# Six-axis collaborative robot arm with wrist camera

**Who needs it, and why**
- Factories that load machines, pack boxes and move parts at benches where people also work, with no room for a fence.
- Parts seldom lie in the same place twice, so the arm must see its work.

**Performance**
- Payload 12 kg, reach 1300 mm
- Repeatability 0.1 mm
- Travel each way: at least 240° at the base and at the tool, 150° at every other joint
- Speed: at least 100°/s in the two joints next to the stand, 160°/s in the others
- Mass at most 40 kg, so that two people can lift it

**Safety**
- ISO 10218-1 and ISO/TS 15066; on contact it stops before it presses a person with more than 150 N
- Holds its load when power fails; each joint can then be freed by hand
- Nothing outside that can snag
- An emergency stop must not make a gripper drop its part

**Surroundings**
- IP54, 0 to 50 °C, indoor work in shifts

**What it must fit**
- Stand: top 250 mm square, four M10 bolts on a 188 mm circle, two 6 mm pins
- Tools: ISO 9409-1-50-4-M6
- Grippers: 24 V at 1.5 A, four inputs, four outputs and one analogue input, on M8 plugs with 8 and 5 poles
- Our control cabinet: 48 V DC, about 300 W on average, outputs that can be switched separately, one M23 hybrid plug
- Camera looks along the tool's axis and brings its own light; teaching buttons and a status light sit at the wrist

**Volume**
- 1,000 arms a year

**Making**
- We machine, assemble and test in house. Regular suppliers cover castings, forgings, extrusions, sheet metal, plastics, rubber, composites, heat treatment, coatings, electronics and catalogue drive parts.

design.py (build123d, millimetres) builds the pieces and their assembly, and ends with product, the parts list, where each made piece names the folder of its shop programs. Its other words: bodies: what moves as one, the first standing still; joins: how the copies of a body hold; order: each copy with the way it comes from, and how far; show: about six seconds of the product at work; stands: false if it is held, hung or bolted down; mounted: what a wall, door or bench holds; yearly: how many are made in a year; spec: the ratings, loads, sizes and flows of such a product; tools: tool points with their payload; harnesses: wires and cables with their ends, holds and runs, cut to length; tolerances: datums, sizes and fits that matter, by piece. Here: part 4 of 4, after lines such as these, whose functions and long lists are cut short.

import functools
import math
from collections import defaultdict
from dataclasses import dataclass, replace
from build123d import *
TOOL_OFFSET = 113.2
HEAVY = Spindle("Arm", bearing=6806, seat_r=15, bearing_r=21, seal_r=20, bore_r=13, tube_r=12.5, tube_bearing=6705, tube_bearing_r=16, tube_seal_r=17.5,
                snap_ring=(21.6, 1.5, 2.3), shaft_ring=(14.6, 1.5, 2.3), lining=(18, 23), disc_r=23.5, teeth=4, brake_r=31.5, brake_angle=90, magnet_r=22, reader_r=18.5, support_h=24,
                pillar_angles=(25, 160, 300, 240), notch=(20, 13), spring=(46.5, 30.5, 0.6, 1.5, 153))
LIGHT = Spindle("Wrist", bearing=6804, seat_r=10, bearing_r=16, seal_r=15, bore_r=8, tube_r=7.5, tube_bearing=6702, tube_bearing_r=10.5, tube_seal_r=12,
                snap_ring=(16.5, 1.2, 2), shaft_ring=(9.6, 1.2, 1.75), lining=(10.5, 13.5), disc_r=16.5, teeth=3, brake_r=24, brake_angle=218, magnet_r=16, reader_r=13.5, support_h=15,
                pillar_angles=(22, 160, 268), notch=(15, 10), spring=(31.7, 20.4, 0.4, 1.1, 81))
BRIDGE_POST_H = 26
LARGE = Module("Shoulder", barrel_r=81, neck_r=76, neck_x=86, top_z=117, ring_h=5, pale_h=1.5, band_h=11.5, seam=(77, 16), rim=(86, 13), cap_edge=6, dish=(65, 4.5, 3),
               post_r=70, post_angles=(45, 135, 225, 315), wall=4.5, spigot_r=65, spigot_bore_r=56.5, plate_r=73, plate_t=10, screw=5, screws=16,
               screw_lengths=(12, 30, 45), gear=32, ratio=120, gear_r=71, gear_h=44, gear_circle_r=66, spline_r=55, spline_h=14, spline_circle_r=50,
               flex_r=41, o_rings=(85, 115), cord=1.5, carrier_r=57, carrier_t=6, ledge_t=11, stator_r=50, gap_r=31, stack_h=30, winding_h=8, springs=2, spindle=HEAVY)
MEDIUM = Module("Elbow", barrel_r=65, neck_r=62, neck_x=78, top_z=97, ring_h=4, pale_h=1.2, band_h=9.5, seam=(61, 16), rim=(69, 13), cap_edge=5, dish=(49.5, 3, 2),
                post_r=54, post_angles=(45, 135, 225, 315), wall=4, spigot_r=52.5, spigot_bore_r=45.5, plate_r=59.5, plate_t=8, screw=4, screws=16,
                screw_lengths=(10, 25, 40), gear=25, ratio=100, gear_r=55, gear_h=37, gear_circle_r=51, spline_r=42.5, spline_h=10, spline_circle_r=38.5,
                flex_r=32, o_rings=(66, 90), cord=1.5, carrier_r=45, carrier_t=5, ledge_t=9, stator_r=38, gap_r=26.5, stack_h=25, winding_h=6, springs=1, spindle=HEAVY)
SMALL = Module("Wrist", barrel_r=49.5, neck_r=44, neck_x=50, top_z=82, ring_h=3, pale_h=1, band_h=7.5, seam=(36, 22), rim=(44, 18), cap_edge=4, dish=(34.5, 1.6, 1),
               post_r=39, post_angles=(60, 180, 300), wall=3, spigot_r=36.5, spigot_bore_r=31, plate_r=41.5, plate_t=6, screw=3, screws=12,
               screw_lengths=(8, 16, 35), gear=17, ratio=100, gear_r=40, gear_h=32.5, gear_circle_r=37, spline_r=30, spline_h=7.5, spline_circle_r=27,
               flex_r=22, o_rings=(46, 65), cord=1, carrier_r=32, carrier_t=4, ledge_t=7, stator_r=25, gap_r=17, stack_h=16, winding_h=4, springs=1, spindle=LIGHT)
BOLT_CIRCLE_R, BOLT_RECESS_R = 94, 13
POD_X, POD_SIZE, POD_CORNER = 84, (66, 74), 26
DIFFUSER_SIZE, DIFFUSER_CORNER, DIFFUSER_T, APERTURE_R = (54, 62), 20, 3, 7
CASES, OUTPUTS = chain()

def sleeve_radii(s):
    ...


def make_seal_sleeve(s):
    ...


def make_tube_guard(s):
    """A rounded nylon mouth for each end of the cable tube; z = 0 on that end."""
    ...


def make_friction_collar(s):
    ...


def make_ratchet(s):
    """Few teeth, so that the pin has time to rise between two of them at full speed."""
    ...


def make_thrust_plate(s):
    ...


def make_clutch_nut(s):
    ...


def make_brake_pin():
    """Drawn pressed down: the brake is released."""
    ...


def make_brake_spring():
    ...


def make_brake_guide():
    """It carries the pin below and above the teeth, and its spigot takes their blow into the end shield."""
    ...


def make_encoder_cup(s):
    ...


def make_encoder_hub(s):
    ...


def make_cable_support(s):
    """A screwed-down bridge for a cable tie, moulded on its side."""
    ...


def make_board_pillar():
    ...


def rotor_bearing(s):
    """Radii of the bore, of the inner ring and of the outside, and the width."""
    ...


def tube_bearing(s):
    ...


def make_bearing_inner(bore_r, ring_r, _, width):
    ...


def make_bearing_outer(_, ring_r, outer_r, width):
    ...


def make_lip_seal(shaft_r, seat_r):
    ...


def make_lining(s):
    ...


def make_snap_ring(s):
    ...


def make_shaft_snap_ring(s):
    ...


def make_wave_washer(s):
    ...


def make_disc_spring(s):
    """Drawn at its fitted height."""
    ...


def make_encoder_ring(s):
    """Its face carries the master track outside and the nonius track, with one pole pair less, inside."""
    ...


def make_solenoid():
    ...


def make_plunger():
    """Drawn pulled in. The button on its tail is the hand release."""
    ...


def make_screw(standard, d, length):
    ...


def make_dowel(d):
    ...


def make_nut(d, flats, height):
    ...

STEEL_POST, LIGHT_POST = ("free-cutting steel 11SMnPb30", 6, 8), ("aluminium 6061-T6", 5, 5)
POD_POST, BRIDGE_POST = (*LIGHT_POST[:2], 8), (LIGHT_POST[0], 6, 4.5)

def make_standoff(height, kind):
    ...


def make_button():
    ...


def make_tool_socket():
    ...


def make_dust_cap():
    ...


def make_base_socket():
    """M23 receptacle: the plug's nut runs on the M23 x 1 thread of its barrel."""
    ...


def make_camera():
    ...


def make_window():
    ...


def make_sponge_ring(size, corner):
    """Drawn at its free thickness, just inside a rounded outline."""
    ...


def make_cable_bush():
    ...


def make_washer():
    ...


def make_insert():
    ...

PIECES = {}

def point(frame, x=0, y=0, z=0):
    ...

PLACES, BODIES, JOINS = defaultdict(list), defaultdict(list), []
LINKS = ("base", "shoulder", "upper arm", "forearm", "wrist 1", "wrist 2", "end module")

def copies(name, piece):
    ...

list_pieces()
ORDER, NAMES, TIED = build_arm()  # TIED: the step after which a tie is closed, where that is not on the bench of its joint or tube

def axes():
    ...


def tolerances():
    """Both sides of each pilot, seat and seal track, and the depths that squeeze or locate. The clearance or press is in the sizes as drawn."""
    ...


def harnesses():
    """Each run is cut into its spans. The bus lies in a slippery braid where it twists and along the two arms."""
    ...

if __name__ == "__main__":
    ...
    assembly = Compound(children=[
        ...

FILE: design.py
        *copies("Arm encoder ring", make_encoder_ring(HEAVY)),  # Arm encoder ring
        *copies("Wrist tube guard", make_tube_guard(LIGHT)),  # Wrist tube guard
        *copies("Wrist tube seal", make_lip_seal(sleeve_radii(LIGHT)[1], LIGHT.tube_seal_r)),  # Wrist tube seal
        *copies("Wrist friction collar", make_friction_collar(LIGHT)),  # Wrist friction collar
        *copies("Wrist brake ratchet", make_ratchet(LIGHT)),  # Wrist brake ratchet
        *copies("Wrist friction lining", make_lining(LIGHT)),  # Wrist friction lining
        *copies("Wrist thrust plate", make_thrust_plate(LIGHT)),  # Wrist thrust plate
        *copies("Wrist clutch nut", make_clutch_nut(LIGHT)),  # Wrist clutch nut
        *copies("Wrist snap ring", make_snap_ring(LIGHT)),  # Wrist snap ring
        *copies("Wrist shaft snap ring", make_shaft_snap_ring(LIGHT)),  # Wrist shaft snap ring
        *copies("Wrist seal sleeve", make_seal_sleeve(LIGHT)),  # Wrist seal sleeve
        *copies("Wrist encoder cup", make_encoder_cup(LIGHT)),  # Wrist encoder cup
        *copies("Wrist encoder hub", make_encoder_hub(LIGHT)),  # Wrist encoder hub
        *copies("Wrist cable support", make_cable_support(LIGHT)),  # Wrist cable support
        *copies("Bearing 6804 inner ring", make_bearing_inner(*rotor_bearing(LIGHT))),  # Bearing 6804 inner ring
        *copies("Bearing 6702 inner ring", make_bearing_inner(*tube_bearing(LIGHT))),  # Bearing 6702 inner ring
        *copies("Bearing 6804 outer ring", make_bearing_outer(*rotor_bearing(LIGHT))),  # Bearing 6804 outer ring
        *copies("Bearing 6702 outer ring", make_bearing_outer(*tube_bearing(LIGHT))),  # Bearing 6702 outer ring
        *copies("Wrist lip seal", make_lip_seal(LIGHT.seat_r, LIGHT.seal_r)),  # Wrist lip seal

        *copies("Wrist wave washer", make_wave_washer(LIGHT)),  # Wrist wave washer
        *copies("Wrist disc spring", make_disc_spring(LIGHT)),  # Wrist disc spring
        *copies("Wrist encoder ring", make_encoder_ring(LIGHT)),  # Wrist encoder ring
        *copies("Brake solenoid", make_solenoid()),  # Brake solenoid
        *copies("Brake plunger", make_plunger()),  # Brake plunger
        *copies("Brake guide", make_brake_guide()),  # Brake guide
        *copies("Brake pin", make_brake_pin()),  # Brake pin
        *copies("Brake spring", make_brake_spring()),  # Brake spring
        *copies("Base socket", make_base_socket()),  # Base socket
        *copies("Push button", make_button()),  # Push button
        *copies("Button nut", make_nut(10, 12, 2)),  # Button nut
        *copies("Digital tool socket", make_tool_socket()),  # Digital tool socket
        *copies("Tool socket", make_tool_socket()),  # Tool socket
        *copies("Dust cap", make_dust_cap()),  # Dust cap
        *copies("Camera", make_camera()),  # Camera
        *copies("Camera window", make_window()),  # Camera window
        *copies("Pod seam seal", make_sponge_ring(POD_SIZE, POD_CORNER)),  # Pod seam seal
        *copies("Diffuser seal", make_sponge_ring(DIFFUSER_SIZE, DIFFUSER_CORNER)),  # Diffuser seal
        *copies("Cable bush", make_cable_bush()),  # Cable bush
        *copies("Insert", make_insert()),  # Insert
        *copies("Button head screw M3x10, nylon patch", make_screw("ISO7380", 3, 10)),  # Button head screw M3x10, nylon patch
        *copies("Washer M3", make_washer()),  # Washer M3
        *copies("Board pillar", make_board_pillar()),  # Board pillar
        *copies("Flange screw M3x6, nylon patch", make_screw("ISO7380-2", 3, 6)),  # Flange screw M3x6, nylon patch
        *copies("Flange screw M3x10, nylon patch", make_screw("ISO7380-2", 3, 10)),  # Flange screw M3x10, nylon patch
        *copies("Cap screw M5x45, thread lock", make_screw("ISO4762", 5, 45)),  # Cap screw M5x45, thread lock
        *copies("Cap screw M5x30, thread lock", make_screw("ISO4762", 5, 30)),  # Cap screw M5x30, thread lock
        *copies("Button head screw M3x8, nylon patch", make_screw("ISO7380", 3, 8)),  # Button head screw M3x8, nylon patch
        *copies("Cap screw M3x10, thread lock", make_screw("ISO4762", 3, 10)),  # Cap screw M3x10, thread lock
        *copies("Set screw M3x6, thread lock", make_screw("ISO4026", 3, 6)),  # Set screw M3x6, thread lock
        *copies("Cap screw M3x16, thread lock", make_screw("ISO4762", 3, 16)),  # Cap screw M3x16, thread lock
        *copies("Standoff M3x26", make_standoff(BRIDGE_POST_H, BRIDGE_POST)),  # Standoff M3x26
        *copies("Standoff M3x70", make_standoff(LARGE.cap_post_h, STEEL_POST)),  # Standoff M3x70
        *copies("Cap screw M4x40, thread lock", make_screw("ISO4762", 4, 40)),  # Cap screw M4x40, thread lock
        *copies("Cap screw M4x25, thread lock", make_screw("ISO4762", 4, 25)),  # Cap screw M4x25, thread lock
        *copies("Standoff M3x55", make_standoff(MEDIUM.cap_post_h, STEEL_POST)),  # Standoff M3x55
        *copies("Cap screw M3x35, thread lock", make_screw("ISO4762", 3, 35)),  # Cap screw M3x35, thread lock
        *copies("Standoff M3x40", make_standoff(SMALL.cap_post_h, STEEL_POST)),  # Standoff M3x40
        *copies("Standoff M3x5", make_standoff(5, LIGHT_POST)),  # Standoff M3x5
        *copies("Button head screw M3x5, nylon patch", make_screw("ISO7380", 3, 5)),  # Button head screw M3x5, nylon patch
        *copies("Standoff M3x25", make_standoff(25, LIGHT_POST)),  # Standoff M3x25
        *copies("Dowel 3x9", make_dowel(3)),  # Dowel 3x9
        *copies("Countersunk screw M3x10, thread lock", make_screw("ISO10642", 3, 10)),  # Countersunk screw M3x10, thread lock
        *copies("Standoff M3x65", make_standoff(65, POD_POST)),  # Standoff M3x65
        *copies("Standoff M3x12", make_standoff(12, POD_POST)),  # Standoff M3x12
        *copies("Dowel 5x15", make_dowel(5)),  # Dowel 5x15
        *copies("Cap screw M5x12, thread lock", make_screw("ISO4762", 5, 12)),  # Cap screw M5x12, thread lock
        *copies("Dowel 4x12", make_dowel(4)),  # Dowel 4x12
        *copies("Cap screw M4x10, thread lock", make_screw("ISO4762", 4, 10)),  # Cap screw M4x10, thread lock
        *copies("Cap screw M3x8, thread lock", make_screw("ISO4762", 3, 8)),  # Cap screw M3x8, thread lock
    ])

product = {
    "name": "Six-axis collaborative robot arm with wrist camera, 12 kg, 1300 mm",
    "yearly": 1000,
    "pieces": PIECES,
    "bodies": {body: BODIES[body] for body in (*LINKS, *BODIES)},
    "joins": JOINS,
    **axes(),
    "tools": [{"on": "Tool flange-1", "at": point(OUTPUTS[5], z=-TOOL_OFFSET), "payload_kg": 12}],
    "harnesses": harnesses(),
    "tolerances": tolerances(),
    "order": ORDER,
    "show": [{"move": {"J1": -25, "J2": 30, "J3": 5, "J4": -35, "J5": -35, "J6": 60}, "seconds": 1.2},
             {"move": {"J1": -25, "J2": 55, "J3": 15, "J4": -70, "J5": 0, "J6": 140}, "seconds": 1},
             {"move": {"J1": 30, "J2": 25, "J3": -15, "J4": -10, "J5": 30, "J6": 0}, "seconds": 1.3},
             {"move": {"J1": 95, "J2": 60, "J3": 5, "J4": -65, "J5": 0, "J6": -140}, "seconds": 1.3},
             {"move": {"J1": 0, "J2": 0, "J3": 0, "J4": 0, "J5": 0, "J6": 0}, "seconds": 1.5}],
    "stands": False,
    "mounted": ["Base-1"],
    "spec": {"grams": 34450, "volts": 48, "watts": 300, "ip": 54, "celsius": [0, 50], "mates": [["Tool flange-1", "PCD 50"], ["Base-1", f"PCD {2 * BOLT_CIRCLE_R}"]]},
}
